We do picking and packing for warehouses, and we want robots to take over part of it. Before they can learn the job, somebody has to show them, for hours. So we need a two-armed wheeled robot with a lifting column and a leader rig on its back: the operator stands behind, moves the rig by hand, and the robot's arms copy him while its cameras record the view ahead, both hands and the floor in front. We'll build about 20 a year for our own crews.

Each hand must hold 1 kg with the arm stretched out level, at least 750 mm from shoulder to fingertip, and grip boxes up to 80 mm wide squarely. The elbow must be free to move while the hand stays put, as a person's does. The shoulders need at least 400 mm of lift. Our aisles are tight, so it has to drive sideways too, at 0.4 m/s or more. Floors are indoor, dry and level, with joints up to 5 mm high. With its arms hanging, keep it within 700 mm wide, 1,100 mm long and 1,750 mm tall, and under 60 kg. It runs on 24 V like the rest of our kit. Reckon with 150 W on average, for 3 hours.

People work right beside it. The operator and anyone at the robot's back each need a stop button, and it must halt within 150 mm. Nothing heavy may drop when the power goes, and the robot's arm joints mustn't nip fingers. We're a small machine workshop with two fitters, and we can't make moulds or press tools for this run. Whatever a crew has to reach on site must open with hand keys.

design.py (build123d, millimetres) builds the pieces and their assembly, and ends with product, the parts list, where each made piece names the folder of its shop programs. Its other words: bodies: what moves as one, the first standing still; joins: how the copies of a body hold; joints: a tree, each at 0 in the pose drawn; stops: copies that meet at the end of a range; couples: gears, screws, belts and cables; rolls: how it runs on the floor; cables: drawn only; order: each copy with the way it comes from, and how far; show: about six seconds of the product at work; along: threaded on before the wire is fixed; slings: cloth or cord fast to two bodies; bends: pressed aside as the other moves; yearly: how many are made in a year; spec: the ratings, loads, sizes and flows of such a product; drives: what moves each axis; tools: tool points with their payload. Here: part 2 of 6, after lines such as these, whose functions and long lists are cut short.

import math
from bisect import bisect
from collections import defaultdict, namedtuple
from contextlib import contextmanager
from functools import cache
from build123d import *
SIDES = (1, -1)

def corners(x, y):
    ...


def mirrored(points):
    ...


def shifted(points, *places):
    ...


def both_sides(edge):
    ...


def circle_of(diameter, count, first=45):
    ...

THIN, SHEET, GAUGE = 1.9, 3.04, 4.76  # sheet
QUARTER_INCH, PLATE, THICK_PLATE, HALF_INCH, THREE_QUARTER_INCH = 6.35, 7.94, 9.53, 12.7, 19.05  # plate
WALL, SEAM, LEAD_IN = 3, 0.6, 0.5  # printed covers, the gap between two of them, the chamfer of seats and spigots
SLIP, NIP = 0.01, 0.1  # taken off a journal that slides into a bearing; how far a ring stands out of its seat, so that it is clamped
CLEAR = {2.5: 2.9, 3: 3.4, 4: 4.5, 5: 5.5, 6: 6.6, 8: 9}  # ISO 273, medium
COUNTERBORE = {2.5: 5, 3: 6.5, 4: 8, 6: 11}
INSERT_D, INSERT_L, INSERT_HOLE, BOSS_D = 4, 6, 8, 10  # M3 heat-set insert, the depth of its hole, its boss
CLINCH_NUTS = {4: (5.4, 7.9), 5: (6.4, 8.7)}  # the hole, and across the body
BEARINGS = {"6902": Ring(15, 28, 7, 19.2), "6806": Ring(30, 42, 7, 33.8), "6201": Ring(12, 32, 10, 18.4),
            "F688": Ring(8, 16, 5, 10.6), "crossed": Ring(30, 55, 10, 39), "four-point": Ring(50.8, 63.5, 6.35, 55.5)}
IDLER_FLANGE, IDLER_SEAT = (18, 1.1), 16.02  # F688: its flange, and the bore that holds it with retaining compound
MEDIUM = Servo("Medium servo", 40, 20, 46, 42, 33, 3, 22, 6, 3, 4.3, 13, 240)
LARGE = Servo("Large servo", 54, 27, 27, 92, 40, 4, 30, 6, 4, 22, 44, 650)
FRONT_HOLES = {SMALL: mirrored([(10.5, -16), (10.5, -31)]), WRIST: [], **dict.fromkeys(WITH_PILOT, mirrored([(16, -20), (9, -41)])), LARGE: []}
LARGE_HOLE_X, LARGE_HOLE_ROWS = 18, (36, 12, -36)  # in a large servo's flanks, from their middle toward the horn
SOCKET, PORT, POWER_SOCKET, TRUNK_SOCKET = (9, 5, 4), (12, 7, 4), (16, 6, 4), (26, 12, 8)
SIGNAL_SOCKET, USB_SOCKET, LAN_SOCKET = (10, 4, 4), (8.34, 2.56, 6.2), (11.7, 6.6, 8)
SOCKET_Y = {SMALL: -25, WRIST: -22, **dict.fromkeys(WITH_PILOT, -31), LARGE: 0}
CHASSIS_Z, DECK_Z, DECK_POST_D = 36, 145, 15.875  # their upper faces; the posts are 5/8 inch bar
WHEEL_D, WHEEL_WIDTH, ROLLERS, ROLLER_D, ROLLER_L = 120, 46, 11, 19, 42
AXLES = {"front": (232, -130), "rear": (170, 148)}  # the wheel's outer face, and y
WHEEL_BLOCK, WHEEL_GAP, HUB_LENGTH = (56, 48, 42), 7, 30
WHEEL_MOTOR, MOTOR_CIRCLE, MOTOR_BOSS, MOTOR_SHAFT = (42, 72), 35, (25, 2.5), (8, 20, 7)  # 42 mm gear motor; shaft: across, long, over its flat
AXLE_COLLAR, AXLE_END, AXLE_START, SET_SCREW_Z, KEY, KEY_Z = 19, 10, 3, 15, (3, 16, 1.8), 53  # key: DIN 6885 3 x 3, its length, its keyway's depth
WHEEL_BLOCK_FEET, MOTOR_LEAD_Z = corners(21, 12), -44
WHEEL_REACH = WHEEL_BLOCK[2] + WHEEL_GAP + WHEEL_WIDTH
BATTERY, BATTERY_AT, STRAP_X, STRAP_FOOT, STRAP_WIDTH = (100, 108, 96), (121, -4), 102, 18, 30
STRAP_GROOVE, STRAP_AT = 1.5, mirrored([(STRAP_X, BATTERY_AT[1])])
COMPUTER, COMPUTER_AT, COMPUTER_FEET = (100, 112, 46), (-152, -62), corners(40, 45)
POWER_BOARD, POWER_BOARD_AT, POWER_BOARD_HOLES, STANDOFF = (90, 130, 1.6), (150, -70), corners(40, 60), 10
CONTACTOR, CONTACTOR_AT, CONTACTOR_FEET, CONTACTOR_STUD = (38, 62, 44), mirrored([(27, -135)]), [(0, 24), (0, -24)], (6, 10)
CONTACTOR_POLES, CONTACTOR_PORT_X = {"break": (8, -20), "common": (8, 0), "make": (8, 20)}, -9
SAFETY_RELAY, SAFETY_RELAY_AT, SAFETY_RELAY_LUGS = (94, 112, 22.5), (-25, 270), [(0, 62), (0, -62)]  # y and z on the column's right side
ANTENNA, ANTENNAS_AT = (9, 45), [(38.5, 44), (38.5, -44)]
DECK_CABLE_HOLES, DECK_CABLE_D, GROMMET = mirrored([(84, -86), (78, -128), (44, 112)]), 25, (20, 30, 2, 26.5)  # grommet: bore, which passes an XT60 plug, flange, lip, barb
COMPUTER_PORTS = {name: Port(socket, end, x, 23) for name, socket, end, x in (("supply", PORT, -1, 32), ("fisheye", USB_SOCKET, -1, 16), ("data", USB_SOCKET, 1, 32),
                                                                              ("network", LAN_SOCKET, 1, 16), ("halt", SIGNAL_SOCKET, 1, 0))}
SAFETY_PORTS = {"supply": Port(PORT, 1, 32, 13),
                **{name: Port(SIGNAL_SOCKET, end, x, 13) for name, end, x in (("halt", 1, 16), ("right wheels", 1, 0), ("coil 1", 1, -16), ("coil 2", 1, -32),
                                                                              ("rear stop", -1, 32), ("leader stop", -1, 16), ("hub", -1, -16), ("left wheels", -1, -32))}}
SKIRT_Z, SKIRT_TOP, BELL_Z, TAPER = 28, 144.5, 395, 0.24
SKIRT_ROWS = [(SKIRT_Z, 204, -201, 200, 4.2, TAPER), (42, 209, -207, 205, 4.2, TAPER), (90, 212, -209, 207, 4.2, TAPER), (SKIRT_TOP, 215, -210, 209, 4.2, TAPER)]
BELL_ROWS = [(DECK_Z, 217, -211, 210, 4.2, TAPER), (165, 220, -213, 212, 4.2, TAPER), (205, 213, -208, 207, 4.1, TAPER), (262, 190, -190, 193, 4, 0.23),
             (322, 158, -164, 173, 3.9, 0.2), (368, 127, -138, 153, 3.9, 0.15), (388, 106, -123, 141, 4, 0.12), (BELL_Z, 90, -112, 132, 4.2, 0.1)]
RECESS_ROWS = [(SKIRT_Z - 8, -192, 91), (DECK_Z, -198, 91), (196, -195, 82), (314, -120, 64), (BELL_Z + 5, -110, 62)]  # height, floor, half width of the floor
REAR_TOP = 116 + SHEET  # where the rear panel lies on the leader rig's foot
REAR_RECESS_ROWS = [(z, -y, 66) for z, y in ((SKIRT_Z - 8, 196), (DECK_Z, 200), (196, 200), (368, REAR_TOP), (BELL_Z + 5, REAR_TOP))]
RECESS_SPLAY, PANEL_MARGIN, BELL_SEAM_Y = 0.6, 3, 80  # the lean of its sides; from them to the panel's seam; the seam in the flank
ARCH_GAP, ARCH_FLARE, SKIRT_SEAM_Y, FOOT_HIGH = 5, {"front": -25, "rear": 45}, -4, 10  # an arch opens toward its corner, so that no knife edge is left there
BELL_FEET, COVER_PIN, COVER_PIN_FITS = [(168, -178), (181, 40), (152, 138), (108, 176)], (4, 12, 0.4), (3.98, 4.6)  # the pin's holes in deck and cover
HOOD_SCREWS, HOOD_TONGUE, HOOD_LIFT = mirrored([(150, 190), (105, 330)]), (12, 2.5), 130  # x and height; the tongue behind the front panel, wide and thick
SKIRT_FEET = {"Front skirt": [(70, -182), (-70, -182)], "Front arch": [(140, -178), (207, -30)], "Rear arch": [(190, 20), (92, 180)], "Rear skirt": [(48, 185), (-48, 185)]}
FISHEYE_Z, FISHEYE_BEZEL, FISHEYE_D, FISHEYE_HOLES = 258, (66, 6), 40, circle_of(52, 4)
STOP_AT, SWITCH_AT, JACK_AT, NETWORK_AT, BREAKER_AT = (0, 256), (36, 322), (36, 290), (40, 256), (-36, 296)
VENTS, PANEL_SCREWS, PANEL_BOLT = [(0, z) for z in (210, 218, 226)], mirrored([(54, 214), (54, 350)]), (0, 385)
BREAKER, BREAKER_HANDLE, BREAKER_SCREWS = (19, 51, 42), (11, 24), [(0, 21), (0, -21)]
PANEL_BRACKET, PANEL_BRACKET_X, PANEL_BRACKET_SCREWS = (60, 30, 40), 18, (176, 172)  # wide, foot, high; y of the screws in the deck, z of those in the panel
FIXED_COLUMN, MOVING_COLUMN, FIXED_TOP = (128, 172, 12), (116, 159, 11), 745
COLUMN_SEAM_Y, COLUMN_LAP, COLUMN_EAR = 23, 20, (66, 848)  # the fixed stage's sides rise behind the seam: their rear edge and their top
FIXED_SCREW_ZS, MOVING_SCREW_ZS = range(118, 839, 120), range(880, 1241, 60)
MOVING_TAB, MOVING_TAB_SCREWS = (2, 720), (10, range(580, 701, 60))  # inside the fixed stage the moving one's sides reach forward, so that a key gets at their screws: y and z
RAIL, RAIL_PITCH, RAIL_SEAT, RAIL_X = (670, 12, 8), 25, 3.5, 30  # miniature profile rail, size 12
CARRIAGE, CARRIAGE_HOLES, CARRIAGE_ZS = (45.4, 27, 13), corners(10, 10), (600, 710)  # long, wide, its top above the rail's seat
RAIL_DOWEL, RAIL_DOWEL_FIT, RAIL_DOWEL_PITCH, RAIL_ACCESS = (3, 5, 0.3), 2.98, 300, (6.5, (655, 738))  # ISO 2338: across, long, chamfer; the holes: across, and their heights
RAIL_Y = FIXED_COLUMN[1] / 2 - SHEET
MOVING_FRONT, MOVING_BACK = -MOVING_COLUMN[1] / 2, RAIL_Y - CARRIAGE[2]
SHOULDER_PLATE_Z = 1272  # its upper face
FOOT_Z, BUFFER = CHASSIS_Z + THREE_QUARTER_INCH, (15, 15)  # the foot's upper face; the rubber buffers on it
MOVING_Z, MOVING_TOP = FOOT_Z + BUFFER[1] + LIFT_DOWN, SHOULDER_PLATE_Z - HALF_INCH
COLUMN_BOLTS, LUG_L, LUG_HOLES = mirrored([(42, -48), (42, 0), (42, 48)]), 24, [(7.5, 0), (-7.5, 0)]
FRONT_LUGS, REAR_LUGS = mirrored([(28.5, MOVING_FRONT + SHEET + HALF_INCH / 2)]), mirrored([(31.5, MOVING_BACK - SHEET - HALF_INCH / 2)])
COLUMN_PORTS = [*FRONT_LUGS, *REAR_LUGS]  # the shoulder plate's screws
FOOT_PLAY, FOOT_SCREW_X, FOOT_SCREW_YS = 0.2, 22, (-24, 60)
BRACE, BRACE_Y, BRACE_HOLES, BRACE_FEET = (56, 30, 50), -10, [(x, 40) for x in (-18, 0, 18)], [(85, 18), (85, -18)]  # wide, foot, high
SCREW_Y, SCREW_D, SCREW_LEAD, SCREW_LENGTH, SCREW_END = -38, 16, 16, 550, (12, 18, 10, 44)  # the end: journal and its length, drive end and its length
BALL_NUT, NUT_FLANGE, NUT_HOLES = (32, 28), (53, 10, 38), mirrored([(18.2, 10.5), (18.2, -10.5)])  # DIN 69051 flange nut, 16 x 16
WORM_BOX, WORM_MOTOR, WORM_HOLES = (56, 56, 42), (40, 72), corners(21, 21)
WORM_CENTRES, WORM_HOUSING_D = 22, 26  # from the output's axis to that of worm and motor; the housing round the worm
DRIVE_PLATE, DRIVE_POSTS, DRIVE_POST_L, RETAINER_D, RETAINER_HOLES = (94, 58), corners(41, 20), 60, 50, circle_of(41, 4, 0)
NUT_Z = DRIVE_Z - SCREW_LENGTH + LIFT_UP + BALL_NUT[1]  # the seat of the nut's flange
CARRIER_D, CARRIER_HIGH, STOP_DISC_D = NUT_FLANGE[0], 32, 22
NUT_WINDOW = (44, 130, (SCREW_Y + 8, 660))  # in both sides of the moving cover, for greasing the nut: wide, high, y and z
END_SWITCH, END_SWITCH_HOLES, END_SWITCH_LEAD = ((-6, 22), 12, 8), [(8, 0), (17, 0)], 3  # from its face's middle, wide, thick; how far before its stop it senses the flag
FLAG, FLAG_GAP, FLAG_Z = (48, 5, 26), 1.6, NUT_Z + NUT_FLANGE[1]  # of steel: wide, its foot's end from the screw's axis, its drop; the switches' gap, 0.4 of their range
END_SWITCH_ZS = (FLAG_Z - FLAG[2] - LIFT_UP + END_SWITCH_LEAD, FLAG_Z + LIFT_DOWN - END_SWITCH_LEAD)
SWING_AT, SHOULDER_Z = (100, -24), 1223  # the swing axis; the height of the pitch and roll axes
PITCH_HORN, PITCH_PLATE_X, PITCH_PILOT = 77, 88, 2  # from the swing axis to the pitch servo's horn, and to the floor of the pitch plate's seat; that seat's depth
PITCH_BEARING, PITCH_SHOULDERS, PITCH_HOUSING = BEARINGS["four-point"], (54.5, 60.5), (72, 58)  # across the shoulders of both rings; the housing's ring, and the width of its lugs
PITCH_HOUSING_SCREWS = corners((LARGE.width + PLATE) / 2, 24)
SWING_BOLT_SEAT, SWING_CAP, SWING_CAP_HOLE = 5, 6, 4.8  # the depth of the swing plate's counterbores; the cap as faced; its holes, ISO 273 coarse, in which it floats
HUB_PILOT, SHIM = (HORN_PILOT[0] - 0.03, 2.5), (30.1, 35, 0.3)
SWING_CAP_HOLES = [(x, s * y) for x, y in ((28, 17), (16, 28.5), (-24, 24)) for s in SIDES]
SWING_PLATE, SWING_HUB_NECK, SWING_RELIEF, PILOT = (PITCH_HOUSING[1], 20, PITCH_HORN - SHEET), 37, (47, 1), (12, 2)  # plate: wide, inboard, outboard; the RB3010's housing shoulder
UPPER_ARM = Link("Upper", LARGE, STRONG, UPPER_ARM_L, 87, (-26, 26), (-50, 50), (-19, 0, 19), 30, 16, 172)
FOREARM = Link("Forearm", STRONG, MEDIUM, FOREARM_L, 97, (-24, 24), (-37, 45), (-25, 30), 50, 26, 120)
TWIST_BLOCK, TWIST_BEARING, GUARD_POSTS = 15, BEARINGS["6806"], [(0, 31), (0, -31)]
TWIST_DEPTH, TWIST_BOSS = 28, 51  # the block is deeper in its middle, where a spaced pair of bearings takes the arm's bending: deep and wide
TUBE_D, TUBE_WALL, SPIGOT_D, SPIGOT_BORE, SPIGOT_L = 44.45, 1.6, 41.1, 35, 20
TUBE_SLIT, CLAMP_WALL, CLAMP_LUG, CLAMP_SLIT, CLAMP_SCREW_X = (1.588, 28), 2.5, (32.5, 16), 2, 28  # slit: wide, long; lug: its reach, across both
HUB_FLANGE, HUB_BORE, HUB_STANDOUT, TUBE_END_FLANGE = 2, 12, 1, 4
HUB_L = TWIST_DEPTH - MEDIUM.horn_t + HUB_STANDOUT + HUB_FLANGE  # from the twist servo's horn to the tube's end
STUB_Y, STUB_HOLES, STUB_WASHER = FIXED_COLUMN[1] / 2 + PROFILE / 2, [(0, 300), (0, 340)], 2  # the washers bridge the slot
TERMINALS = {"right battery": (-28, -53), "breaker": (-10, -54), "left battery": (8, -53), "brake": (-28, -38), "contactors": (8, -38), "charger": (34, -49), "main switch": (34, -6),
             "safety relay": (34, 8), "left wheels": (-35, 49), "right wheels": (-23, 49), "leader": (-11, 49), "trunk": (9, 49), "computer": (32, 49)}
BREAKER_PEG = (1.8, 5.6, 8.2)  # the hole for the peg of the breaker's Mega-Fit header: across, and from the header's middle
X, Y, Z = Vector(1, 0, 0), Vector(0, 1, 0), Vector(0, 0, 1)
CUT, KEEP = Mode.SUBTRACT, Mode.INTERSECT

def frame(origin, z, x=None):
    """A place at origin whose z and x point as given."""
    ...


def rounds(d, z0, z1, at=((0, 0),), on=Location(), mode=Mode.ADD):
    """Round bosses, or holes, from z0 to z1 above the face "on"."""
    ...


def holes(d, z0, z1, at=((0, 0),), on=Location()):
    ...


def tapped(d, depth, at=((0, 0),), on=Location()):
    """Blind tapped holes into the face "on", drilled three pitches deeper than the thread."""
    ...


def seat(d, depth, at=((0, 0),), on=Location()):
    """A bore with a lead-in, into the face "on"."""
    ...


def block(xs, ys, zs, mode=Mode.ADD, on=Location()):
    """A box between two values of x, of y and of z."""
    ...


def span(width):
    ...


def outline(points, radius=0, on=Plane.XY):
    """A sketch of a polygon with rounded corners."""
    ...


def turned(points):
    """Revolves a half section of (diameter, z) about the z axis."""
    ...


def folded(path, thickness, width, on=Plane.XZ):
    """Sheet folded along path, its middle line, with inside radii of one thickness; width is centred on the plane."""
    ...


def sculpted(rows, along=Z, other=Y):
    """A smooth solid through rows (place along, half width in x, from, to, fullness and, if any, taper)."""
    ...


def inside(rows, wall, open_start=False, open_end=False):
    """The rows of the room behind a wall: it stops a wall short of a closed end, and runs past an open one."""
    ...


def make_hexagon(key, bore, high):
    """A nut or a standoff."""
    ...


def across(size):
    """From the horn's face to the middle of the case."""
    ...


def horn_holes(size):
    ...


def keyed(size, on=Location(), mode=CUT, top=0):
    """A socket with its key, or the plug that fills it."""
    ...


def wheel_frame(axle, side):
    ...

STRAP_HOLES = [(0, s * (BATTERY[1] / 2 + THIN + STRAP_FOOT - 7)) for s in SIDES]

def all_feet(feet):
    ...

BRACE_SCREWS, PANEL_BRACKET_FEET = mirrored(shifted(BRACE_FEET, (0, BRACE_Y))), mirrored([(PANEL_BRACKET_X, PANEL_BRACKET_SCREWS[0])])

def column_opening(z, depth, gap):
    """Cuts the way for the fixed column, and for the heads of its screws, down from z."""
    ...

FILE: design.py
def make_key():
    with BuildPart() as key:
        with BuildSketch(Plane.XZ.offset(KEY[2] - AXLE_END / 2)):
            with Locations((0, KEY_Z)):
                SlotOverall(KEY[1], KEY[0], rotation=90)
        extrude(amount=-KEY[0])
    return key.part


def make_wheel_motor():
    d, length = WHEEL_MOTOR
    with BuildPart() as motor:
        turned([(0, -length), (d - 4, -length), (d - 1, 2 - length), (d - 1, -38), (d, -38), (d, 0), (MOTOR_BOSS[0], 0), (MOTOR_BOSS[0], MOTOR_BOSS[1]), (0, MOTOR_BOSS[1])])
        holes(MOTOR_SHAFT[0] + 0.05, MOTOR_BOSS[1], -10)
        holes(4, 0, -8, circle_of(MOTOR_CIRCLE, 4))
        block(span(12), (d / 2 - 3, d / 2 + 3), (MOTOR_LEAD_Z - 4, MOTOR_LEAD_Z + 4))  # where its lead leaves
    return motor.part


def make_wheel_motor_shaft():
    d, length, flat = MOTOR_SHAFT
    with BuildPart() as shaft:
        rounds(d - 0.02, -10, length)
        block(span(d), (flat - d / 2, d), (5, length), CUT)
    return shaft.part


def roller_places(hand):
    return [Rot(0, 0, 360 * k / ROLLERS) * Pos(0, (ROLLER_D - WHEEL_D) / 2, WHEEL_REACH - WHEEL_WIDTH / 2) * Rot(0, 45 * hand, 0) for k in range(ROLLERS)]


def make_wheel_hub(hand):
    """Two cheeks with the rollers' pins between them, on a hub with a 10 mm bore and a DIN 6885 keyway."""
    inner, outer, cheek = WHEEL_REACH - WHEEL_WIDTH, WHEEL_REACH - 1.5, WHEEL_D - 10
    with BuildPart() as hub:
        turned([(AXLE_END, WHEEL_BLOCK[2]), (AXLE_COLLAR, WHEEL_BLOCK[2]), (AXLE_COLLAR, inner), (cheek, inner), (cheek, inner + 2.5), (52, inner + 2.5), (52, outer - 1.2),
                (cheek, outer - 1.2), (cheek, outer), (26, outer), (26, WHEEL_BLOCK[2] + HUB_LENGTH), (AXLE_END, WHEEL_BLOCK[2] + HUB_LENGTH)])
        block(span(KEY[0]), (0, AXLE_END / 2 + 1.4), (WHEEL_BLOCK[2], WHEEL_REACH), CUT)
        with Locations(*roller_places(hand)):
            Cylinder(1.5, 57)
    return hub.part


def make_wheel_rollers(hand):
    with BuildPart() as roller:
        with BuildSketch(Plane.XZ):
            with BuildLine():
                ends = ROLLER_D / 2 - 2.2
                ThreePointArc((ends, -ROLLER_L / 2), (ROLLER_D / 2, 0), (ends, ROLLER_L / 2))
                Polyline((ends, ROLLER_L / 2), (1.5, ROLLER_L / 2), (1.5, -ROLLER_L / 2), (ends, -ROLLER_L / 2))
            make_face()
        revolve(axis=Axis.Z)
    with BuildPart() as rollers:
        with Locations(*roller_places(hand)):
            add(roller.part)
    return rollers.part


def make_wheel_bolts():
    with BuildPart() as heads:
        rounds(6.5, WHEEL_REACH - 1.5, WHEEL_REACH + 1, [*circle_of(WHEEL_D - 26, ROLLERS), *circle_of(40, 6)])
    return heads.part


def make_grommet():
    bore, flange, lip, barb = GROMMET
    with BuildPart() as grommet:
        turned([(bore, lip), (flange, lip), (flange, 0), (DECK_CABLE_D, 0), (DECK_CABLE_D, -GAUGE), (barb, -GAUGE), (DECK_CABLE_D - 1, -GAUGE - lip), (bore, -GAUGE - lip)])
    return grommet.part


def make_battery():
    """With a groove for the strap toward each end. Its two leads leave the front face."""
    with BuildPart() as pack:
        extrude(outline(corners(BATTERY[0] / 2, BATTERY[1] / 2), 6), amount=BATTERY[2])
        fillet(pack.edges().group_by(Axis.Z)[-1], 3)
        for side in SIDES:
            with Locations((side * (BATTERY_AT[0] - STRAP_X), 0)):
                add(strap_groove(), mode=CUT)
    return pack.part


STRAP_PATH = both_sides([(BATTERY[1] / 2 + THIN + STRAP_FOOT, THIN / 2), *[((BATTERY[1] + THIN) / 2 - STRAP_GROOVE, z) for z in (THIN / 2, BATTERY[2] + THIN / 2 - STRAP_GROOVE)]])


def strap_groove():
    with BuildPart() as groove:
        folded([(STRAP_PATH[1][0], 0), *STRAP_PATH[2:4], (STRAP_PATH[4][0], 0)], THIN, STRAP_WIDTH + 0.4, Plane.YZ)
    return groove.part


def make_battery_strap():
    with BuildPart() as strap:
        folded(STRAP_PATH, THIN, STRAP_WIDTH, Plane.YZ)
        fillet(strap.edges().filter_by(Axis.Z).filter_by(lambda e: abs(e.center().Y) > STRAP_PATH[0][0] - 1), 4)
        holes(CLEAR[4], 0, THIN, STRAP_HOLES)
    return strap.part


def port(size, at):
    return frame((at.x, at.end * size[1] / 2, at.z), at.end * Y)


def make_finned_unit(size, feet, ports):
    """A computer or a driver in a finned case, with tapped feet and sockets in its ends."""
    w, d, h = size
    with BuildPart() as unit:
        extrude(outline(corners(w / 2, d / 2), 4), amount=h)
        with Locations((0, 0, h)):
            with GridLocations(7, 1, int(w / 7) - 1, 1):
                Box(4, d, h / 3, mode=CUT)
        for at in ports.values():
            keyed(at.socket, port(size, at))
        holes(3, 0, 7, feet)
    return unit.part


def make_computer():
    """Its radios serve the game pad that drives wheels, lift and neck, and the network."""
    with BuildPart() as computer:
        add(make_finned_unit(COMPUTER, COMPUTER_FEET, COMPUTER_PORTS))
        rounds(ANTENNA[0], COMPUTER[2] - 10, COMPUTER[2] + ANTENNA[1], ANTENNAS_AT)
    return computer.part


def make_safety_relay():
    w, d, h = SAFETY_RELAY
    with BuildPart() as relay:
        extrude(outline(corners(w / 2, d / 2), 2), amount=h)
        extrude(outline(corners(6, SAFETY_RELAY_LUGS[0][1] + 5), 3), amount=3)
        holes(CLEAR[3], 0, 3, SAFETY_RELAY_LUGS)
        for at in SAFETY_PORTS.values():
            keyed(at.socket, port(SAFETY_RELAY, at))
    return relay.part


CONTACTOR_PORT = frame((CONTACTOR_PORT_X, 0, CONTACTOR[2]), Z, Y)


def make_contactor():
    w, d, h = CONTACTOR
    with BuildPart() as contactor:
        extrude(outline(corners(w / 2, d / 2), 5), amount=h)
        rounds(CONTACTOR_STUD[0], h, h + CONTACTOR_STUD[1], CONTACTOR_POLES.values())
        keyed(SIGNAL_SOCKET, CONTACTOR_PORT)
        holes(3, 0, 7, CONTACTOR_FEET)
    return contactor.part


def make_board(size, fixings):
    with BuildPart() as board:
        extrude(outline(corners(size[0] / 2, size[1] / 2), 3), amount=size[2])
        holes(3.2, 0, size[2], fixings)
    return board.part


def make_power_board():
    with BuildPart() as board:
        add(make_board(POWER_BOARD, POWER_BOARD_HOLES))
        holes(BREAKER_PEG[0], 0, POWER_BOARD[2], shifted([BREAKER_PEG[1:]], TERMINALS["breaker"]))
    return board.part


def make_standoff(high, stud, d=3, key=5.5):
    with BuildPart() as standoff:
        add(make_hexagon(key, d, high))
        rounds(d, -stud, high / 4)
    return standoff.part


# ---- Covers
def recess(rows, way, grow=0):
    """The sunk strip of the front (way 1) or the back (-1), as a body to cut with."""
    reach, wires = 70, []
    for before, (z, y, half), after in zip([rows[0], *rows], rows, [*rows[1:], rows[-1]]):
        y += grow * math.hypot(1, max((y - before[1]) / max(z - before[0], 1), (after[1] - y) / max(after[0] - z, 1)))
        half += 0.6 * grow
        wires.append(Wire.make_polygon([(x, way * v, z) for x, v in both_sides([(half, y), (half + RECESS_SPLAY * reach, y - reach)])]))
    return Solid.make_loft(wires, ruled=True)


def strip(rows, way, grow):
    """What belongs to the panel of a recess."""
    edge = [(half - PANEL_MARGIN + grow, z) for z, _, half in rows]
    return Solid.extrude(Face(Wire.make_polygon([(x, 0, z) for x, z in both_sides(edge)])), (0, -way * 300, 0))


def on_floor(rows, way, x, z):
    """A place on the slanted floor of a recess; z points out of it."""
    (z0, y0, _), (z1, y1, _) = rows[2:4]
    return frame((x, way * (y0 + (y1 - y0) * (z - z0) / (z1 - z0)), z), (0, way * (z0 - z1), y1 - y0), way * X)


def floor_thickness(rows):
    (z0, y0, _), (z1, y1, _) = rows[2:4]
    return recess_wall(rows) * (z1 - z0) / math.hypot(z1 - z0, y1 - y0)


def recess_wall(rows):
    return WALL * math.hypot(1, (rows[3][1] - rows[2][1]) / (rows[3][0] - rows[2][0]))


def cover(rows, feet, zs, closed):
    """A hollow cover with both recesses, and feet between two heights."""
    with BuildPart() as room:
        add(sculpted(inside(rows, WALL, open_start=True, open_end=not closed)))
        add([recess(RECESS_ROWS, 1, WALL), recess(REAR_RECESS_ROWS, -1, WALL)], mode=CUT)
        for x, y in feet:
            outward = Pos(x, y) * Rot(0, 0, math.copysign(90, y) if abs(y) > 170 else 90 - math.copysign(90, x))
            block((-BOSS_D / 2, 60), span(BOSS_D + 4), zs, CUT, outward)
        for x, z in HOOD_SCREWS * closed:
            block((x - math.copysign(BOSS_D / 2 + 1, x), 2 * x), (BELL_SEAM_Y - 12, BELL_SEAM_Y + SEAM + 7), (z - BOSS_D / 2 - 1, z + BOSS_D / 2 + 1), CUT)
    with BuildPart() as shell:
        add(sculpted(rows))
        add([recess(RECESS_ROWS, 1), recess(REAR_RECESS_ROWS, -1)], mode=CUT)
        add(room.part, mode=CUT)
    return shell.part


BELL_SEAM = frame((0, BELL_SEAM_Y + SEAM, 0), Y, -X)  # the quarters' face
LEFT_HOOD_SCREWS = [(x, z) for x, z in HOOD_SCREWS if x < 0]


@cache
def bell():
    with BuildPart() as shell:
        add(cover(BELL_ROWS, mirrored(BELL_FEET), (DECK_Z - 2, DECK_Z + FOOT_HIGH), True))
        seat(COVER_PIN_FITS[1], INSERT_HOLE, [(x, -y) for x, y in mirrored(BELL_FEET)], frame((0, 0, DECK_Z), -Z))
        column_opening(BELL_Z, 8, 1.5)
    return shell.part


@cache
def skirt():
    with BuildPart() as shell:
        add(cover(SKIRT_ROWS, all_feet(SKIRT_FEET), (DECK_Z - GAUGE - FOOT_HIGH, DECK_Z - GAUGE), False))
        holes(INSERT_D, 0, -FOOT_HIGH, all_feet(SKIRT_FEET), Pos(0, 0, DECK_Z - GAUGE))  # it hangs from the deck
        for axle in AXLES:
            for side in SIDES:
                arch = wheel_frame(axle, side) * Pos(0, 0, WHEEL_REACH - WHEEL_WIDTH - 3)
                with BuildSketch(Plane(arch)) as opening:
                    with Locations((0, -WHEEL_D / 2)):
                        SlotCenterToCenter(WHEEL_D, WHEEL_D + 2 * ARCH_GAP, rotation=90)
                for flare in (0, ARCH_FLARE[axle]):
                    extrude(opening.sketch, amount=100, dir=(side, math.tan(math.radians(flare)), 0), mode=CUT)
    return shell.part


def panel(whole, way):
    with BuildPart() as section:
        add(whole)
        add(strip(RECESS_ROWS if way > 0 else REAR_RECESS_ROWS, way, 0), mode=KEEP)
    return section.part


def side_section(whole, ys, gap=SEAM):
    """The left section of a cover between two values of y."""
    # The printer's room sets the seams in the recesses
    with BuildPart() as section:
        add(whole)
        block((0, 300), ys, (0, BELL_Z + 10), KEEP)
        add([strip(RECESS_ROWS, 1, gap), strip(REAR_RECESS_ROWS, -1, SEAM)], mode=CUT)
    return section.part


def handed(side):
    if side < 0:
        mirror(about=Plane.YZ, mode=Mode.REPLACE)


def hood_tongue():
    """Behind the front panel's left edge; the bonded seam is filled and painted over."""
    width, thick = HOOD_TONGUE
    with BuildPart() as tongue:
        add(recess(RECESS_ROWS, 1, WALL + thick))
        add(strip(RECESS_ROWS, 1, PANEL_MARGIN), mode=KEEP)
        block((0, 300), (-300, 0), (DECK_Z + FOOT_HIGH, BELL_Z - 12), KEEP)
        add([recess(RECESS_ROWS, 1, WALL), strip(RECESS_ROWS, 1, -width)], mode=CUT)
    return tongue.part


def make_flank(side):
    with BuildPart() as flank:
        add(side_section(bell(), (-300, BELL_SEAM_Y), 0))
        add(hood_tongue())
        rounds(BOSS_D, 0, -1, LEFT_HOOD_SCREWS, BELL_SEAM)
        holes(INSERT_D, 0, -INSERT_HOLE, LEFT_HOOD_SCREWS, BELL_SEAM)
        handed(side)
    return flank.part


def make_quarter(side):
    edge, face = REAR_RECESS_ROWS[0][2] - PANEL_MARGIN + SEAM, -SHEET - NIP  # the panel seats on the inserts
    with BuildPart() as quarter:
        add(side_section(bell(), (BELL_SEAM_Y + SEAM, 300)))
        holes(CLEAR[3], 0, 7, LEFT_HOOD_SCREWS, BELL_SEAM)
        holes(8, 7, 150, LEFT_HOOD_SCREWS, BELL_SEAM)  # for the driver
        for x, z in PANEL_SCREWS[::2]:  # lugs behind the rear panel; their x runs inboard
            lug = on_floor(REAR_RECESS_ROWS, -1, x, z)
            block((x - edge - PANEL_MARGIN, BOSS_D / 2 + 1), span(BOSS_D + 14), (face, face - FOOT_HIGH), on=lug)
            block((x - edge - PANEL_MARGIN, x - edge), span(BOSS_D + 14), (-1, face), on=lug)
            holes(INSERT_D, face, face - INSERT_HOLE, on=lug)
        handed(side)
    return quarter.part


def make_arch(ys, side):
    with BuildPart() as arch:
        add(side_section(skirt(), ys))
        handed(side)
    return arch.part


def make_front_arch(side):
    return make_arch((-300, SKIRT_SEAM_Y), side)


def make_rear_arch(side):
    return make_arch((SKIRT_SEAM_Y + SEAM, 300), side)


def make_skirt_panel(way):
    return panel(skirt(), way)


FISHEYE = on_floor(RECESS_ROWS, 1, 0, FISHEYE_Z)
STOP, SWITCH, JACK, NETWORK, ISOLATOR = (on_floor(REAR_RECESS_ROWS, -1, *at) for at in (STOP_AT, SWITCH_AT, JACK_AT, NETWORK_AT, BREAKER_AT))
PANEL_FOOT_Y = -REAR_RECESS_ROWS[2][1]
PANEL_LEAN = math.atan2(PANEL_FOOT_Y - REAR_TOP, REAR_RECESS_ROWS[3][0] - REAR_RECESS_ROWS[2][0])
PANEL_PATH = shifted([(PANEL_FOOT_Y, DECK_Z + SEAM), *[(-y, z - SHEET / 2 * math.tan(PANEL_LEAN / 2)) for z, y, _ in REAR_RECESS_ROWS[2:4]], (REAR_TOP, BELL_Z)], (-SHEET / 2, 0))
PANEL_FOOT, PANEL_FOOT_SCREWS = frame((0, PANEL_FOOT_Y, 0), Y, -X), mirrored([(PANEL_BRACKET_X, PANEL_BRACKET_SCREWS[1])])
PANEL_BRACKET_PATH = shifted([(-PANEL_BRACKET[1], SHEET / 2), (0, SHEET / 2), (0, PANEL_BRACKET[2])], (PANEL_FOOT_Y - 1.5 * SHEET, DECK_Z))


def make_front_panel():
    with BuildPart() as front:
        add(panel(bell(), 1))
        holes(FISHEYE_D + 1, 1, -2 * WALL, on=FISHEYE)
        holes(CLEAR[3], 1, -2 * WALL, FISHEYE_HOLES, FISHEYE)
    return front.part


def make_rear_panel():
    """Bolted to the deck and to the leader rig's foot, so that it bears a blow on the stop button."""
    with BuildPart() as rear:
        folded(PANEL_PATH, SHEET, 2 * (REAR_RECESS_ROWS[0][2] - PANEL_MARGIN), Plane.YZ)
        fillet(rear.edges().filter_by(Axis.Y).filter_by(lambda e: abs(e.length - SHEET) < 0.01).filter_by(lambda e: abs(e.center().Z - 270) > 120), 2)
        holes(22.3, 0, -SHEET, on=STOP)  # IEC 60947-5-1, 22 mm
        block(span(19), span(12.7), (0, -SHEET), CUT, SWITCH)
        holes(8.3, 0, -SHEET, on=JACK)
        holes(16.2, 0, -SHEET, on=NETWORK)  # M12 socket, IEC 61076-2-101
        block(*[span(size + 1) for size in BREAKER_HANDLE], (0, -SHEET), CUT, ISOLATOR)
        holes(CLEAR[3], 0, -SHEET, BREAKER_SCREWS, ISOLATOR)
        for at in VENTS:
            block(span(80), span(4), (0, -SHEET), CUT, on_floor(REAR_RECESS_ROWS, -1, *at))
        for at in PANEL_SCREWS:
            holes(CLEAR[3], 0, -SHEET, on=on_floor(REAR_RECESS_ROWS, -1, *at))
        holes(CLEAR[4], 0, -SHEET, PANEL_FOOT_SCREWS, PANEL_FOOT)
        holes(CLEAR[5], 0, -SHEET, [PANEL_BOLT], frame((0, REAR_TOP, 0), Y, -X))
    return rear.part


def make_panel_bracket():
    with BuildPart() as bracket:
        folded(PANEL_BRACKET_PATH, SHEET, PANEL_BRACKET[0], Plane.YZ)
        fillet([*bracket.edges().filter_by(Axis.Y).group_by(Axis.Z)[-1], *bracket.edges().filter_by(Axis.Z).group_by(Axis.Y)[0]], 5)
        holes(CLEAR[4], DECK_Z, DECK_Z + SHEET, PANEL_BRACKET_FEET)
        holes(4, -SHEET, -2 * SHEET, PANEL_FOOT_SCREWS, PANEL_FOOT)
    return bracket.part


def make_breaker():
    """Its face lies on z = 0, behind the panel."""
    (w, long, deep), (handle_w, handle_l) = BREAKER, BREAKER_HANDLE
    with BuildPart() as breaker:
        block(span(w), span(long), (0, -deep))
        block(span(handle_w), span(handle_l), (0, SHEET + 1))
        block(span(handle_w - 3), (2, 8), (0, SHEET + 14))
        holes(3, 0, -6, BREAKER_SCREWS)
    return breaker.part


def make_panel_fitting(head, depth, well):
    """A socket or a push button for a 16 mm hole: its head, across and high, its depth, and the sunk middle of its face."""
    with BuildPart() as fitting:
        turned([(0, -depth), (12, -depth), (12, -12), (16, -12), (16, 0), (head[0], 0), (head[0], head[1] - 0.5), (head[0] - 1, head[1]), (12, head[1]), (12, head[1] - well), (0, head[1] - well)])
    return fitting.part


def make_fisheye_bezel():
    d, high = FISHEYE_BEZEL
    with BuildPart() as bezel:
        turned([(FISHEYE_D + 1, 0), (d, 0), (d, high - 2), (d - 4, high), (FISHEYE_D + 5, high), (FISHEYE_D + 1, high - 2)])
        holes(3, 0, high, FISHEYE_HOLES)
    return bezel.part


def make_fisheye_camera():
    """Its flange lies on z = 0, behind the panel."""
    with BuildPart() as camera:
        turned([(0, -26), (38, -26), (38, -2), (62, -2), (62, 0), (FISHEYE_D, 0), (FISHEYE_D, 11), (FISHEYE_D - 4, 13), (0, 13)])
        with Locations((0, 0, 1)):
            Sphere(20, arc_size1=30, align=Align.NONE)
        holes(CLEAR[3], -2, 0, FISHEYE_HOLES)
    return camera.part


def make_stop_body():
    with BuildPart() as body:
        turned([(0, -20), (22, -20), (22, 0), (29.5, 0), (29.5, 11), (18, 11), (18, 20), (0, 20)])
        block(span(14), span(16), (-20, -47))
    return body.part


def make_stop_head():
    with BuildPart() as head:
        rounds(40, 20, 39)
        fillet(head.edges().group_by(Axis.Z)[-1], 8)
    return head.part

def make_main_switch():
    with BuildPart() as switch:
        block(span(19), span(12.7), (-11, 0))
        block(span(21), span(15), (0, 2))
        extrude(outline([(-8.3, 2), (8.3, 2), (8.3, 5), (0, 3), (-8.3, 2.6)], on=Plane.XZ), amount=5, both=True)
        for x in (-3.5, 3.5):
            block((x - 0.4, x + 0.4), span(4.8), (-11, -17.1))
    return switch.part


def make_charge_socket():
    with BuildPart() as jack:
        turned([(0, -13), (6.5, -13), (6.5, -8), (8, -8), (8, 0), (10, 0), (10, 2), (5.8, 2), (5.8, -7), (2, -7), (2, 0), (0, 0)])
    return jack.part


# ======== Column
def channel(half, face, rim, corner):
    """The middle line of a channel with chamfered corners, from its half width, the y of its outer face, and that of its rims."""
    way, x = math.copysign(1, face), half - SHEET / 2
    y = face - way * SHEET / 2
    return both_sides([(x, rim), (x, y - way * corner), (x - corner, y)])


def end_face(y):
    """The column's front or back at that y; its y is up."""
    return frame((0, y, 0), math.copysign(1, y) * Y, -math.copysign(1, y) * X)


def side_screws(half, y, zs):
    """Both sides of the column, each with a row of places on it."""
    return [(frame((side * half, y, 0), side * X, side * Y), [(0, z) for z in zs]) for side in SIDES]


def lug_place(x, y, z):
    """The middle of a lug's face that lies on the wall; z points through that wall."""
    return end_face(y + math.copysign(HALF_INCH / 2, y)) * Pos(-math.copysign(1, y) * x, z)


LAP_Y, FOOT_SCREW_Z = COLUMN_SEAM_Y + COLUMN_LAP, (CHASSIS_Z + FOOT_Z) / 2
FIXED_PATH = channel(FIXED_COLUMN[0] / 2 + SHEET, FIXED_COLUMN[1] / 2, COLUMN_SEAM_Y, FIXED_COLUMN[2])
FIXED_COVER_PATH = channel(FIXED_COLUMN[0] / 2, -FIXED_COLUMN[1] / 2, LAP_Y, FIXED_COLUMN[2])
MOVING_PATH = channel(MOVING_COLUMN[0] / 2, MOVING_BACK, MOVING_TAB[0], MOVING_COLUMN[2])
MOVING_COVER_PATH = channel(MOVING_COLUMN[0] / 2 - SHEET, MOVING_FRONT, LAP_Y, MOVING_COLUMN[2])
FIXED_SEAM = side_screws(FIXED_COLUMN[0] / 2 + SHEET, LAP_Y - COLUMN_LAP / 2, FIXED_SCREW_ZS)
MOVING_SEAM = [*side_screws(MOVING_COLUMN[0] / 2, LAP_Y - COLUMN_LAP / 2, MOVING_SCREW_ZS), *side_screws(MOVING_COLUMN[0] / 2, *MOVING_TAB_SCREWS)]
COVER_FOOT_SCREWS, FOOT_SCREWS = ([(end_face(way * FIXED_COLUMN[1] / 2), mirrored([(FOOT_SCREW_X, FOOT_SCREW_Z)])), *side_screws(FIXED_COLUMN[0] / 2 + SHEET * (way > 0), y, [FOOT_SCREW_Z])]
                                  for way, y in zip((-1, 1), FOOT_SCREW_YS))
RAILS = [frame((side * RAIL_X, RAIL_Y, FIXED_TOP - RAIL[0] / 2), -Y, Z) for side in SIDES]
RAIL_HOLES = [(k * RAIL_PITCH, 0) for k in range(-(RAIL[0] // RAIL_PITCH // 2), RAIL[0] // RAIL_PITCH // 2 + 1)]
RAIL_DOWELS = [(k * RAIL_DOWEL_PITCH, -(RAIL[1] + RAIL_DOWEL[0]) / 2) for k in (-1, 0, 1)]  # beside the left rail
CARRIAGES = [frame((side * RAIL_X, RAIL_Y, z), -Y, Z) for side in SIDES for z in CARRIAGE_ZS]
TOP_LUGS = [lug_place(x, y, MOVING_TOP - HALF_INCH / 2) for x, y in COLUMN_PORTS]
BOTTOM_LUGS = [lug_place(x, y, MOVING_Z + HALF_INCH / 2) for x, y in FRONT_LUGS]  # they land on the buffers
END_SWITCHES = [frame((0, MOVING_FRONT + SHEET, z), Y, side * X) for z, side in zip(END_SWITCH_ZS, SIDES)]
BRACE_FACE, SAFETY_FACE = frame((FIXED_COLUMN[0] / 2, 0, 0), X), frame((-FIXED_COLUMN[0] / 2, *SAFETY_RELAY_AT), -X)
BRACES = [Pos(0, BRACE_Y, DECK_Z) * Rot(0, 0, 90 - 90 * side) for side in SIDES]


def upright(path, z0, z1):
    folded(path, SHEET, z1 - z0, Plane.XY.offset((z0 + z1) / 2))


def eared(path, back):
    """A half of the fixed stage, whose sides rise from the seam to that y."""
    upright(path, CHASSIS_Z, COLUMN_EAR[1])
    with BuildSketch(Plane.YZ) as waste:
        add(outline(shifted(corners(FIXED_COLUMN[1], 100), (0, FIXED_TOP + 100))))
        add(outline([(COLUMN_SEAM_Y, CHASSIS_Z), (back, CHASSIS_Z), (back, COLUMN_EAR[1]), (COLUMN_SEAM_Y, COLUMN_EAR[1])], 3), mode=CUT)
    extrude(waste.sketch, amount=FIXED_COLUMN[0], both=True, mode=CUT)


def make_fixed_column():
    """It carries the rails, and the leader rig's foot."""
    with BuildPart() as rear:
        eared(FIXED_PATH, COLUMN_EAR[0])
        for d, faces in ((CLEAR[3], FIXED_SEAM), (CLEAR[5], FOOT_SCREWS), (3, [(rail, RAIL_HOLES) for rail in RAILS]), (CLINCH_NUTS[5][0], [(end_face(FIXED_COLUMN[1] / 2), [*STUB_HOLES, PANEL_BOLT])])):
            for face, at in faces:
                holes(d, 0, -SHEET, at, face)
        holes(RAIL_DOWEL_FIT, 0, -SHEET, RAIL_DOWELS, RAILS[0])
    return rear.part


def make_fixed_cover():
    with BuildPart() as front:
        eared(FIXED_COVER_PATH, LAP_Y)
        for face, at in [*[(face * Pos(0, 0, -SHEET), at) for face, at in FIXED_SEAM], *[(brace * BRACE_FACE, BRACE_HOLES) for brace in BRACES], (SAFETY_FACE, SAFETY_RELAY_LUGS)]:
            holes(3, 0, -SHEET, at, face)
        for face, at in COVER_FOOT_SCREWS:
            holes(CLEAR[5], 0, -SHEET, at, face)
    return front.part


def make_moving_column():
    with BuildPart() as rear:
        upright(MOVING_PATH, MOVING_Z, MOVING_TOP)
        extrude(outline([(y, z) for y, zs in ((COLUMN_SEAM_Y, (MOVING_TAB[1], 2 * MOVING_TOP)), (MOVING_FRONT, (2 * MOVING_TOP, MOVING_TAB[1]))) for z in zs], 3, Plane.YZ),
                amount=MOVING_COLUMN[0], both=True, mode=CUT)
        holes(RAIL_ACCESS[0], 0, -SHEET, [(RAIL_X, z) for z in RAIL_ACCESS[1]], end_face(MOVING_BACK))
        for face, at in MOVING_SEAM:
            holes(CLEAR[3], 0, -SHEET, at, face)
        for carriage in CARRIAGES:
            holes(CLEAR[3], CARRIAGE[2], CARRIAGE[2] + SHEET, CARRIAGE_HOLES, carriage)
        for lug in TOP_LUGS[2:]:
            holes(CLEAR[4], 0, SHEET, LUG_HOLES, lug)
    return rear.part


def make_moving_cover():
    with BuildPart() as front:
        upright(MOVING_COVER_PATH, MOVING_Z, MOVING_TOP)
        extrude(outline(shifted(corners(NUT_WINDOW[0] / 2, NUT_WINDOW[1] / 2), NUT_WINDOW[2]), 12, Plane.YZ), amount=MOVING_COLUMN[0], both=True, mode=CUT)
        for face, at in MOVING_SEAM:
            holes(3, -SHEET, -2 * SHEET, at, face)
        for lug in (*TOP_LUGS[:2], *BOTTOM_LUGS):
            holes(CLEAR[4], 0, SHEET, LUG_HOLES, lug)
        for switch in END_SWITCHES:
            holes(CLEAR[3], 0, -SHEET, END_SWITCH_HOLES, switch)
    return front.part


def make_column_lug():
    with BuildPart() as lug:
        block(span(LUG_L), span(HALF_INCH), (0, -HALF_INCH))
        holes(4, 0, -HALF_INCH, LUG_HOLES)
        holes(6, *span(HALF_INCH), on=frame((0, 0, -HALF_INCH / 2), Y))
    return lug.part


def rail_section(play=0):
    (_, width, high), waist = RAIL, 10
    return both_sides([(x / 2 + play, z) for x, z in ((width, 0), (width, 4), (waist, 5), (waist, 6), (width, 7), (width, high + play))])


def make_rail():
    with BuildPart() as rail:
        extrude(outline(rail_section(), on=Plane.YZ), amount=RAIL[0] / 2, both=True)
        holes(3.5, 0, RAIL[2], RAIL_HOLES)
        holes(6, RAIL_SEAT, RAIL[2], RAIL_HOLES)
    return rail.part


def make_carriage():
    length, width, high = CARRIAGE
    with BuildPart() as carriage:
        block(span(length), span(width), (3, high - 0.5))
        block(span(32.4), span(width), (3, high))
        extrude(outline(rail_section(0.03), on=Plane.YZ), amount=length, both=True, mode=CUT)
        holes(3, high, high - 3.5, CARRIAGE_HOLES)
    return carriage.part


def make_end_switch():
    xs, width, thick = END_SWITCH
    with BuildPart() as switch:
        block(xs, span(width), (0, thick))
        chamfer(switch.edges().filter_by(Axis.Z), 1)
        holes(3, 0, 6, END_SWITCH_HOLES)
    return switch.part


def make_column_foot():
    (width, depth, corner), top = FIXED_COLUMN, Pos(0, 0, FOOT_Z)
    front, rear, y = width / 2 - SHEET - FOOT_PLAY, width / 2 - FOOT_PLAY, depth / 2 - SHEET - FOOT_PLAY
    edge = [(front - corner, -y), (front, corner - y), (front, LAP_Y + 1), (rear, LAP_Y + 9), (rear, y - corner), (rear - corner, y)]
    with BuildPart() as foot:
        extrude(outline(both_sides(edge), 8, Plane.XY.offset(CHASSIS_Z)), amount=THREE_QUARTER_INCH)
        holes(8, CHASSIS_Z, FOOT_Z, COLUMN_BOLTS)
        holes(50, CHASSIS_Z, FOOT_Z, [(0, 35)])
        tapped(3, 9, horn_holes(MEDIUM), top * Pos(0, SCREW_Y))
        tapped(4, 11, FRONT_LUGS, top)
        for face, at in (*FOOT_SCREWS, *COVER_FOOT_SCREWS):
            tapped(5, 10, at, face * Pos(0, 0, -SHEET - FOOT_PLAY))
    return foot.part


def make_buffer():
    with BuildPart() as buffer:
        rounds(BUFFER[0], 0, BUFFER[1])
        rounds(4, 0, -10)
    return buffer.part


BRACE_PATH = shifted([(SHEET / 2, BRACE[2]), (SHEET / 2, SHEET / 2), (BRACE[1], SHEET / 2)], (FIXED_COLUMN[0] / 2, 0))


def make_column_brace():
    with BuildPart() as brace:
        folded(BRACE_PATH, SHEET, BRACE[0])
        fillet([*brace.edges().filter_by(Axis.X).group_by(Axis.Z)[-1], *brace.edges().filter_by(Axis.Z).group_by(Axis.X)[-1]], 5)
        holes(CLEAR[3], 0, SHEET, BRACE_HOLES, BRACE_FACE)
        holes(CLEAR[4], 0, SHEET, BRACE_FEET)
    return brace.part


NUT_TUBE_L = NUT_Z - CARRIER_HIGH - FOOT_Z - TUBE_END_FLANGE


def make_nut_tube():
    return drilled_tube(NUT_TUBE_L)


def make_nut_carrier():
    c, spigot, end = LEAD_IN, SPIGOT_D, -CARRIER_HIGH - SPIGOT_L
    with BuildPart() as carrier:
        turned([(BALL_NUT[0] + 2 * c, 0), (CARRIER_D - 2 * c, 0), (CARRIER_D, -c), (CARRIER_D, -CARRIER_HIGH), (spigot, -CARRIER_HIGH), (spigot, end + 1), (spigot - 2, end),
                (BALL_NUT[0], end), (BALL_NUT[0], -c)])
        tapped(4, 11, NUT_HOLES)
        holes(3, 0, -8, on=keeper(-CARRIER_HIGH - SPIGOT_L / 2))
    return carrier.part


FLAG_Y = MOVING_FRONT + SHEET + END_SWITCH[2] + FLAG_GAP + THIN / 2 - SCREW_Y
FLAG_PATH, FLAG_SCREWS = [(-FLAG[1], THIN / 2), (FLAG_Y, THIN / 2), (FLAG_Y, -FLAG[2])], NUT_HOLES[2:]


def make_switch_flag():
    """Lies under the ball nut's two front screws, and hangs before the carrier, where both end switches pass it."""
    with BuildPart() as flag:
        folded(FLAG_PATH, THIN, FLAG[0], Plane.YZ)
        fillet([*flag.edges().filter_by(Axis.Y).group_by(Axis.Z)[0], *flag.edges().filter_by(Axis.Z).group_by(Axis.Y)[-1]], 2)
        holes(SCREW_D + 4, 0, THIN)
        holes(CLEAR[4], 0, THIN, FLAG_SCREWS)
    return flag.part


def make_ball_screw():
    journal, journal_l, end, end_l = SCREW_END
    with BuildPart() as screw:
        turned([(0, -SCREW_LENGTH), (SCREW_D, -SCREW_LENGTH), (SCREW_D, 0), (journal, 0), (journal, journal_l), (end, journal_l), (end, end_l - 1), (end - 2, end_l), (0, end_l)])
        block((end / 2 - 1, end), span(end), (journal_l + 2, end_l), CUT)
        holes(5, -SCREW_LENGTH, 14 - SCREW_LENGTH)
    return screw.part


def make_stop_disc():
    """On the screw's tip: it meets the nut at the top of the stroke."""
    with BuildPart() as disc:
        rounds(STOP_DISC_D, 0, PLATE)
        holes(CLEAR[5], 0, PLATE)
    return disc.part


def make_ball_nut():
    flange, thick, flats = NUT_FLANGE
    with BuildPart() as nut:
        rounds(flange, 0, thick)
        block(span(flange), span(flats), (0, thick), KEEP)
        rounds(BALL_NUT[0] - 0.02, 0, -BALL_NUT[1])
        holes(SCREW_D + 0.4, thick, -BALL_NUT[1])
        holes(CLEAR[4], 0, thick, NUT_HOLES)
    return nut.part


def make_drive_plate():
    ring, below = BEARINGS["6201"], frame((0, 0, 0), -Z)
    with BuildPart() as plate:
        extrude(outline(corners(DRIVE_PLATE[0] / 2, DRIVE_PLATE[1] / 2), 6), amount=THREE_QUARTER_INCH)
        holes(ring.outside - 3.5, 0, THREE_QUARTER_INCH)
        seat(ring.outside, ring.width, on=below)
        holes(CLEAR[4], 0, THREE_QUARTER_INCH, [*WORM_HOLES, *DRIVE_POSTS])
        tapped(3, 8, RETAINER_HOLES, below)
    return plate.part


def make_retainer():
    with BuildPart() as ring:
        rounds(RETAINER_D, 0, THIN)
        holes(28, 0, THIN)
        holes(CLEAR[3], 0, THIN, RETAINER_HOLES)
    return ring.part


WORM_AXIS = frame((WORM_CENTRES, 0, WORM_BOX[2] / 2), Y)


def make_lift_motor():
    """A worm gearbox with a hollow output. The worm passes beside the wheel, and its motor lies behind it."""
    w, d, h = WORM_BOX
    with BuildPart() as motor:
        extrude(outline(corners(w / 2, d / 2), 5), amount=h)
        rounds(WORM_HOUSING_D, *span(d), on=WORM_AXIS)
        rounds(WORM_MOTOR[0], d / 2 - 1, d / 2 + WORM_MOTOR[1], on=WORM_AXIS)
        holes(20.1, 0, h - 4)
        holes(4, 0, 9, WORM_HOLES)
    return motor.part


def make_lift_motor_output():
    with BuildPart() as sleeve:
        rounds(SCREW_END[2] + 0.03, 0, WORM_BOX[2])
        block((SCREW_END[2] / 2 - 0.98, 10), span(10), (0, WORM_BOX[2]), CUT)
    with BuildPart() as output:
        rounds(20, 1.5, WORM_BOX[2] - 4.1)
        add(sleeve.part, mode=CUT)
    return output.part


# ======== Arms
def keeper(z):
    """The place on a tube, opposite its slit, of the screw that clocks it on a spigot."""
    return frame((-TUBE_D / 2, 0, z), -X)


def tube_length(link):
    return link.length - link.drop - MEDIUM.horn_t - HUB_L - MEDIUM.tail - TUBE_END_FLANGE


def slit_lines(length):
    """Along z: the middle of each slit, from beyond the tube's end."""
    reach = min(TUBE_SLIT[1], length / 2 - 2) - TUBE_SLIT[0] / 2
    return [(-1, reach), (length + 1, length - reach)]


def drilled_tube(length):
    """Slit at both ends, where a clamp draws it down on a spigot."""
    with BuildPart() as tube:
        rounds(TUBE_D, 0, length)
        holes(TUBE_D - 2 * TUBE_WALL, 0, length)
        for z in (SPIGOT_L / 2, length - SPIGOT_L / 2):
            holes(3.1, 1, -2 * TUBE_WALL, on=keeper(z))
        with BuildSketch(Plane.YZ) as slits:
            for z0, z1 in slit_lines(length):
                with Locations((0, (z0 + z1) / 2)):
                    SlotCenterToCenter(abs(z1 - z0), TUBE_SLIT[0], rotation=90)
        extrude(slits.sketch, amount=TUBE_D, mode=CUT)
    return tube.part


CLAMP_D, CLAMP_SCREW = TUBE_D + 0.1 + 2 * CLAMP_WALL, frame((CLAMP_SCREW_X, CLAMP_LUG[1] / 2, 0), Y)


def make_tube_clamp():
    reach, width = CLAMP_LUG
    with BuildPart() as clamp:
        with BuildSketch():
            Circle(CLAMP_D / 2)
            add(outline([(0, -width / 2), (reach, -width / 2), (reach, width / 2), (0, width / 2)], 1))
            Circle(CLAMP_D / 2 - CLAMP_WALL, mode=CUT)
            Rectangle(2 * reach, CLAMP_SLIT, align=(Align.MIN, Align.CENTER), mode=CUT)
        extrude(amount=HALF_INCH / 2, both=True)
        holes(CLEAR[4], 0, -width / 2, on=CLAMP_SCREW)
        holes(4, -width / 2, -width, on=CLAMP_SCREW)
        holes(CLEAR[3], 2 * CLAMP_WALL, -1, on=keeper(0))
    return clamp.part


def make_arm_tube(link):
    return drilled_tube(tube_length(link))


def make_tube_end():
    """Stands on a servo's tail, and carries the tube on its spigot."""
    c, top = LEAD_IN, TUBE_END_FLANGE + SPIGOT_L
    with BuildPart() as end:
        turned([(0, 0), (TUBE_D - 2 * c, 0), (TUBE_D, c), (TUBE_D, TUBE_END_FLANGE), (SPIGOT_D, TUBE_END_FLANGE), (SPIGOT_D, top - 1), (SPIGOT_D - 2, top),
                (SPIGOT_BORE, top), (SPIGOT_BORE, TUBE_END_FLANGE), (0, TUBE_END_FLANGE)])
        holes(6, 0, TUBE_END_FLANGE)
        holes(CLEAR[3], 0, TUBE_END_FLANGE, horn_holes(MEDIUM))
        holes(3, 0, (SPIGOT_BORE - TUBE_D) / 2 - 1, on=keeper(TUBE_END_FLANGE + SPIGOT_L / 2))
    return end.part


TWIST_SPAN, ON_HUB = TWIST_DEPTH - MEDIUM.horn_t, Pos(0, 0, HUB_L) * Rot(0, 0, -90)  # over both bearings; the tube's place, with its slit behind


def hub_pilot(bore):
    """The end of a hub's section that goes into a horn, whose face lies on z = 0."""
    d, length = HUB_PILOT
    return [(bore, -length), (d - 2 * LEAD_IN, -length), (d, LEAD_IN - length), (d, NIP)]


def make_twist_hub():
    """Clamps both bearings' inner rings, their spacer and the shim against the horn, and carries the tube."""
    ring, c = TWIST_BEARING, LEAD_IN
    journal, end, web = ring.bore - SLIP, HUB_L + SPIGOT_L, HUB_L - HUB_FLANGE
    with BuildPart() as hub:
        turned([*hub_pilot(HUB_BORE), (journal - 2 * c, NIP), (journal, NIP + c), (journal, TWIST_SPAN), (ring.land, TWIST_SPAN), (ring.land, web), (TUBE_D, web), (TUBE_D, HUB_L),
                (SPIGOT_D, HUB_L), (SPIGOT_D, end - 1), (SPIGOT_D - 2, end), (SPIGOT_BORE, end), (SPIGOT_BORE, HUB_L), (HUB_BORE, HUB_L)])
        holes(CLEAR[3], 0, HUB_L, horn_holes(MEDIUM))
        holes(3, 0, (SPIGOT_BORE - TUBE_D) / 2 - 1, on=ON_HUB * keeper(SPIGOT_L / 2))
    return hub.part


def make_spacer(bore, outside, length):
    """Lies on a journal, beside a bearing's inner ring."""
    with BuildPart() as spacer:
        turned([(bore + 0.1, 0), (outside, 0), (outside, length), (bore + 0.1, length)])
    return spacer.part


def make_twist_spacer():
    return make_spacer(TWIST_BEARING.bore, TWIST_BEARING.land, TWIST_SPAN - SHIM[2] - 2 * TWIST_BEARING.width)


def cheek_face(link, side):
    """The face of a link's block that takes a cheek: side 1 is the horn's. x runs across the cheek, y is up on side 1 and down on side -1."""
    way = side * (-Y if link == UPPER_ARM else X)
    return frame(way * across(link.hinge), way, X if link == UPPER_ARM else Y)


def cheek_fixings(link, side):
    return [(x, -side * TWIST_BLOCK / 2) for x in link.fixings]


def make_twist_block(link):
    """The fork's base: the twist servo stands on it, and its two bearings lie in it, on either side of a shoulder."""
    ring, (x0, x1), (y0, y1) = TWIST_BEARING, link.xs, link.ys
    with BuildPart() as base:
        extrude(outline([(x1, y0), (x1, y1), (x0, y1), (x0, y0)], 2), amount=-TWIST_BLOCK)
        block(link.xs, span(TWIST_BOSS), (0, -TWIST_DEPTH))
        holes(ring.outside - 3.5, 0, -TWIST_DEPTH)
        seat(ring.outside, link.twist.horn_t + SHIM[2] + ring.width)
        seat(ring.outside, ring.width, on=frame((0, 0, -TWIST_DEPTH), -Z))
        holes(CLEAR[3], 0, -TWIST_DEPTH, [(x, -y) for x, y in FRONT_HOLES[link.twist]])
        holes(3, 0, -TWIST_BLOCK, GUARD_POSTS)
        for side in SIDES:
            tapped(4, 8, cheek_fixings(link, side), cheek_face(link, side))
    return base.part


def make_cheek(link, side):
    """A side plate of a fork: side 1 bolts to the horn, side -1 holds the idler bearing."""
    x0, x1 = link.xs if link == UPPER_ARM else link.ys
    radius, foot = link.hinge.horn_d / 2 + 3.5, -side * (link.drop + TWIST_BLOCK)
    with BuildPart() as cheek:
        with BuildSketch():
            add(outline([(-radius, 0), (x0, foot + side * link.straight), (x0, foot), (x1, foot), (x1, foot + side * link.straight), (radius, 0)]))
            fillet(vertices().group_by(Axis.Y)[0 if side > 0 else -1], 3)
            Circle(radius)
            with Locations((0, -side * 0.62 * link.drop)):
                SlotOverall(0.4 * link.drop, link.window, rotation=90, mode=CUT)
            if link == FOREARM:  # for the twist servo's plugs
                with Locations((-SOCKET_Y[MEDIUM], -side * (link.drop - MEDIUM.high / 2))):
                    RectangleRounded(POWER_SOCKET[0] + 3, 26, 3, mode=CUT)
        extrude(amount=SHEET)
        holes(CLEAR[4], 0, SHEET, shifted(cheek_fixings(link, side), (0, -side * link.drop)))
        if side > 0:
            holes(CLEAR[link.hinge.screw], 0, SHEET, horn_holes(link.hinge))
        else:
            seat(IDLER_SEAT, SHEET, on=Pos(0, 0, SHEET))
    return cheek.part


SWING_SERVO = frame((0, 0, 0), -Z, Y)  # its horn down, its tail inboard
SWING_SERVO_HOLES = [(y, -x) for x, y in FRONT_HOLES[MEDIUM]]
SWING_HORN = NIP + SWING_CAP - MEDIUM.horn_t  # above the shoulder plate
SWING_HUB_L = SHOULDER_PLATE_Z + SWING_HORN - SHOULDER_Z - LARGE.width / 2 - PLATE
PITCH_SCREWS = [(PITCH_HORN - across(LARGE) + z, s * LARGE_HOLE_X) for z in LARGE_HOLE_ROWS[:2] for s in SIDES]
ROLL_SCREWS = corners(LARGE_HOLE_X, LARGE_HOLE_ROWS[0])


def make_swing_cap():
    """Presses the crossed-roller bearing's split outer ring together, clear of its rollers, and carries the swing servo."""
    with BuildPart() as cap:
        extrude(outline([(22, -34), (34, -18), (34, 18), (22, 34), (-32, 34), (-49, 18), (-49, -18), (-32, -34)], 8), amount=SWING_CAP)
        holes(SWING_HUB_NECK + 1.5, 0, SWING_CAP)
        holes(SWING_RELIEF[0], 0, SWING_RELIEF[1])
        holes(SWING_CAP_HOLE, 0, SWING_CAP, SWING_CAP_HOLES)
        holes(CLEAR[3], 0, SWING_CAP, SWING_SERVO_HOLES)
        holes(COUNTERBORE[3], 0, 3.2, SWING_SERVO_HOLES)
    return cap.part


def make_swing_spacer():
    return make_spacer(BEARINGS["crossed"].bore, SWING_HUB_NECK, SWING_HORN - NIP - SHIM[2])


def make_swing_hub():
    ring, c = BEARINGS["crossed"], LEAD_IN
    journal, shoulder, end = ring.bore - SLIP, SWING_HORN - NIP + ring.width, SWING_HUB_L + PILOT[1]
    with BuildPart() as hub:
        turned([*hub_pilot(6), (journal - 2 * c, NIP), (journal, NIP + c), (journal, shoulder), (SWING_HUB_NECK, shoulder), (SWING_HUB_NECK, SWING_HUB_L),
                (PILOT[0] - 0.04, SWING_HUB_L), (PILOT[0] - 0.04, end - c), (PILOT[0] - 2 * c, end), (6, end)])
        holes(CLEAR[3], 0, SWING_HUB_L, horn_holes(MEDIUM))
    return hub.part


def servo_plate(edge):
    """Lies on a flank of the pitch servo, and takes two screws of the pitch housing in its outboard end."""
    width, _, outboard = SWING_PLATE
    with BuildSketch() as section:
        add(outline([*edge, (outboard, width / 2), (outboard, -width / 2), *[(x, -y) for x, y in edge[::-1]]]))
        fillet(section.vertices().filter_by(lambda v: v.X < outboard - 1), 6)
    extrude(section.sketch, amount=PLATE)
    holes(CLEAR[4], 0, PLATE, PITCH_SCREWS)
    tapped(3, 9, [(y, 0) for _, y in PITCH_HOUSING_SCREWS[1:3]], frame((outboard, 0, PLATE / 2), X))


def make_swing_plate():
    width, inboard, _ = SWING_PLATE
    with BuildPart() as plate:
        servo_plate([(-inboard, 12), (0, width / 2)])
        holes(COUNTERBORE[4], PLATE, PLATE - 4.2, PITCH_SCREWS[2:])  # their heads pass under the shoulder plate
        holes(PILOT[0], 0, PLATE)
        bolts = [(y, x) for x, y in horn_holes(MEDIUM)]
        holes(CLEAR[3], 0, PLATE, bolts)
        holes(COUNTERBORE[3], 0, SWING_BOLT_SEAT, bolts)
    return plate.part


def make_pitch_tie():
    """Under the pitch servo. With the swing plate above, it hands the arm's moment from the pitch housing to the servo's case."""
    with BuildPart() as plate:
        servo_plate([(PITCH_SCREWS[-1][0] - 8, SWING_PLATE[0] / 2)])
        holes(20, 0, PLATE, [(sum(x for x, _ in PITCH_SCREWS) / len(PITCH_SCREWS), 0)])
    return plate.part


def pitch_ring(thickness):
    d, width = PITCH_HOUSING
    with BuildSketch() as section:
        Circle(d / 2)
        RectangleRounded(d + 1, width, 3)
    extrude(section.sketch, amount=thickness)
    holes(PITCH_SHOULDERS[1], 0, thickness)
    holes(CLEAR[3], 0, thickness, PITCH_HOUSING_SCREWS)
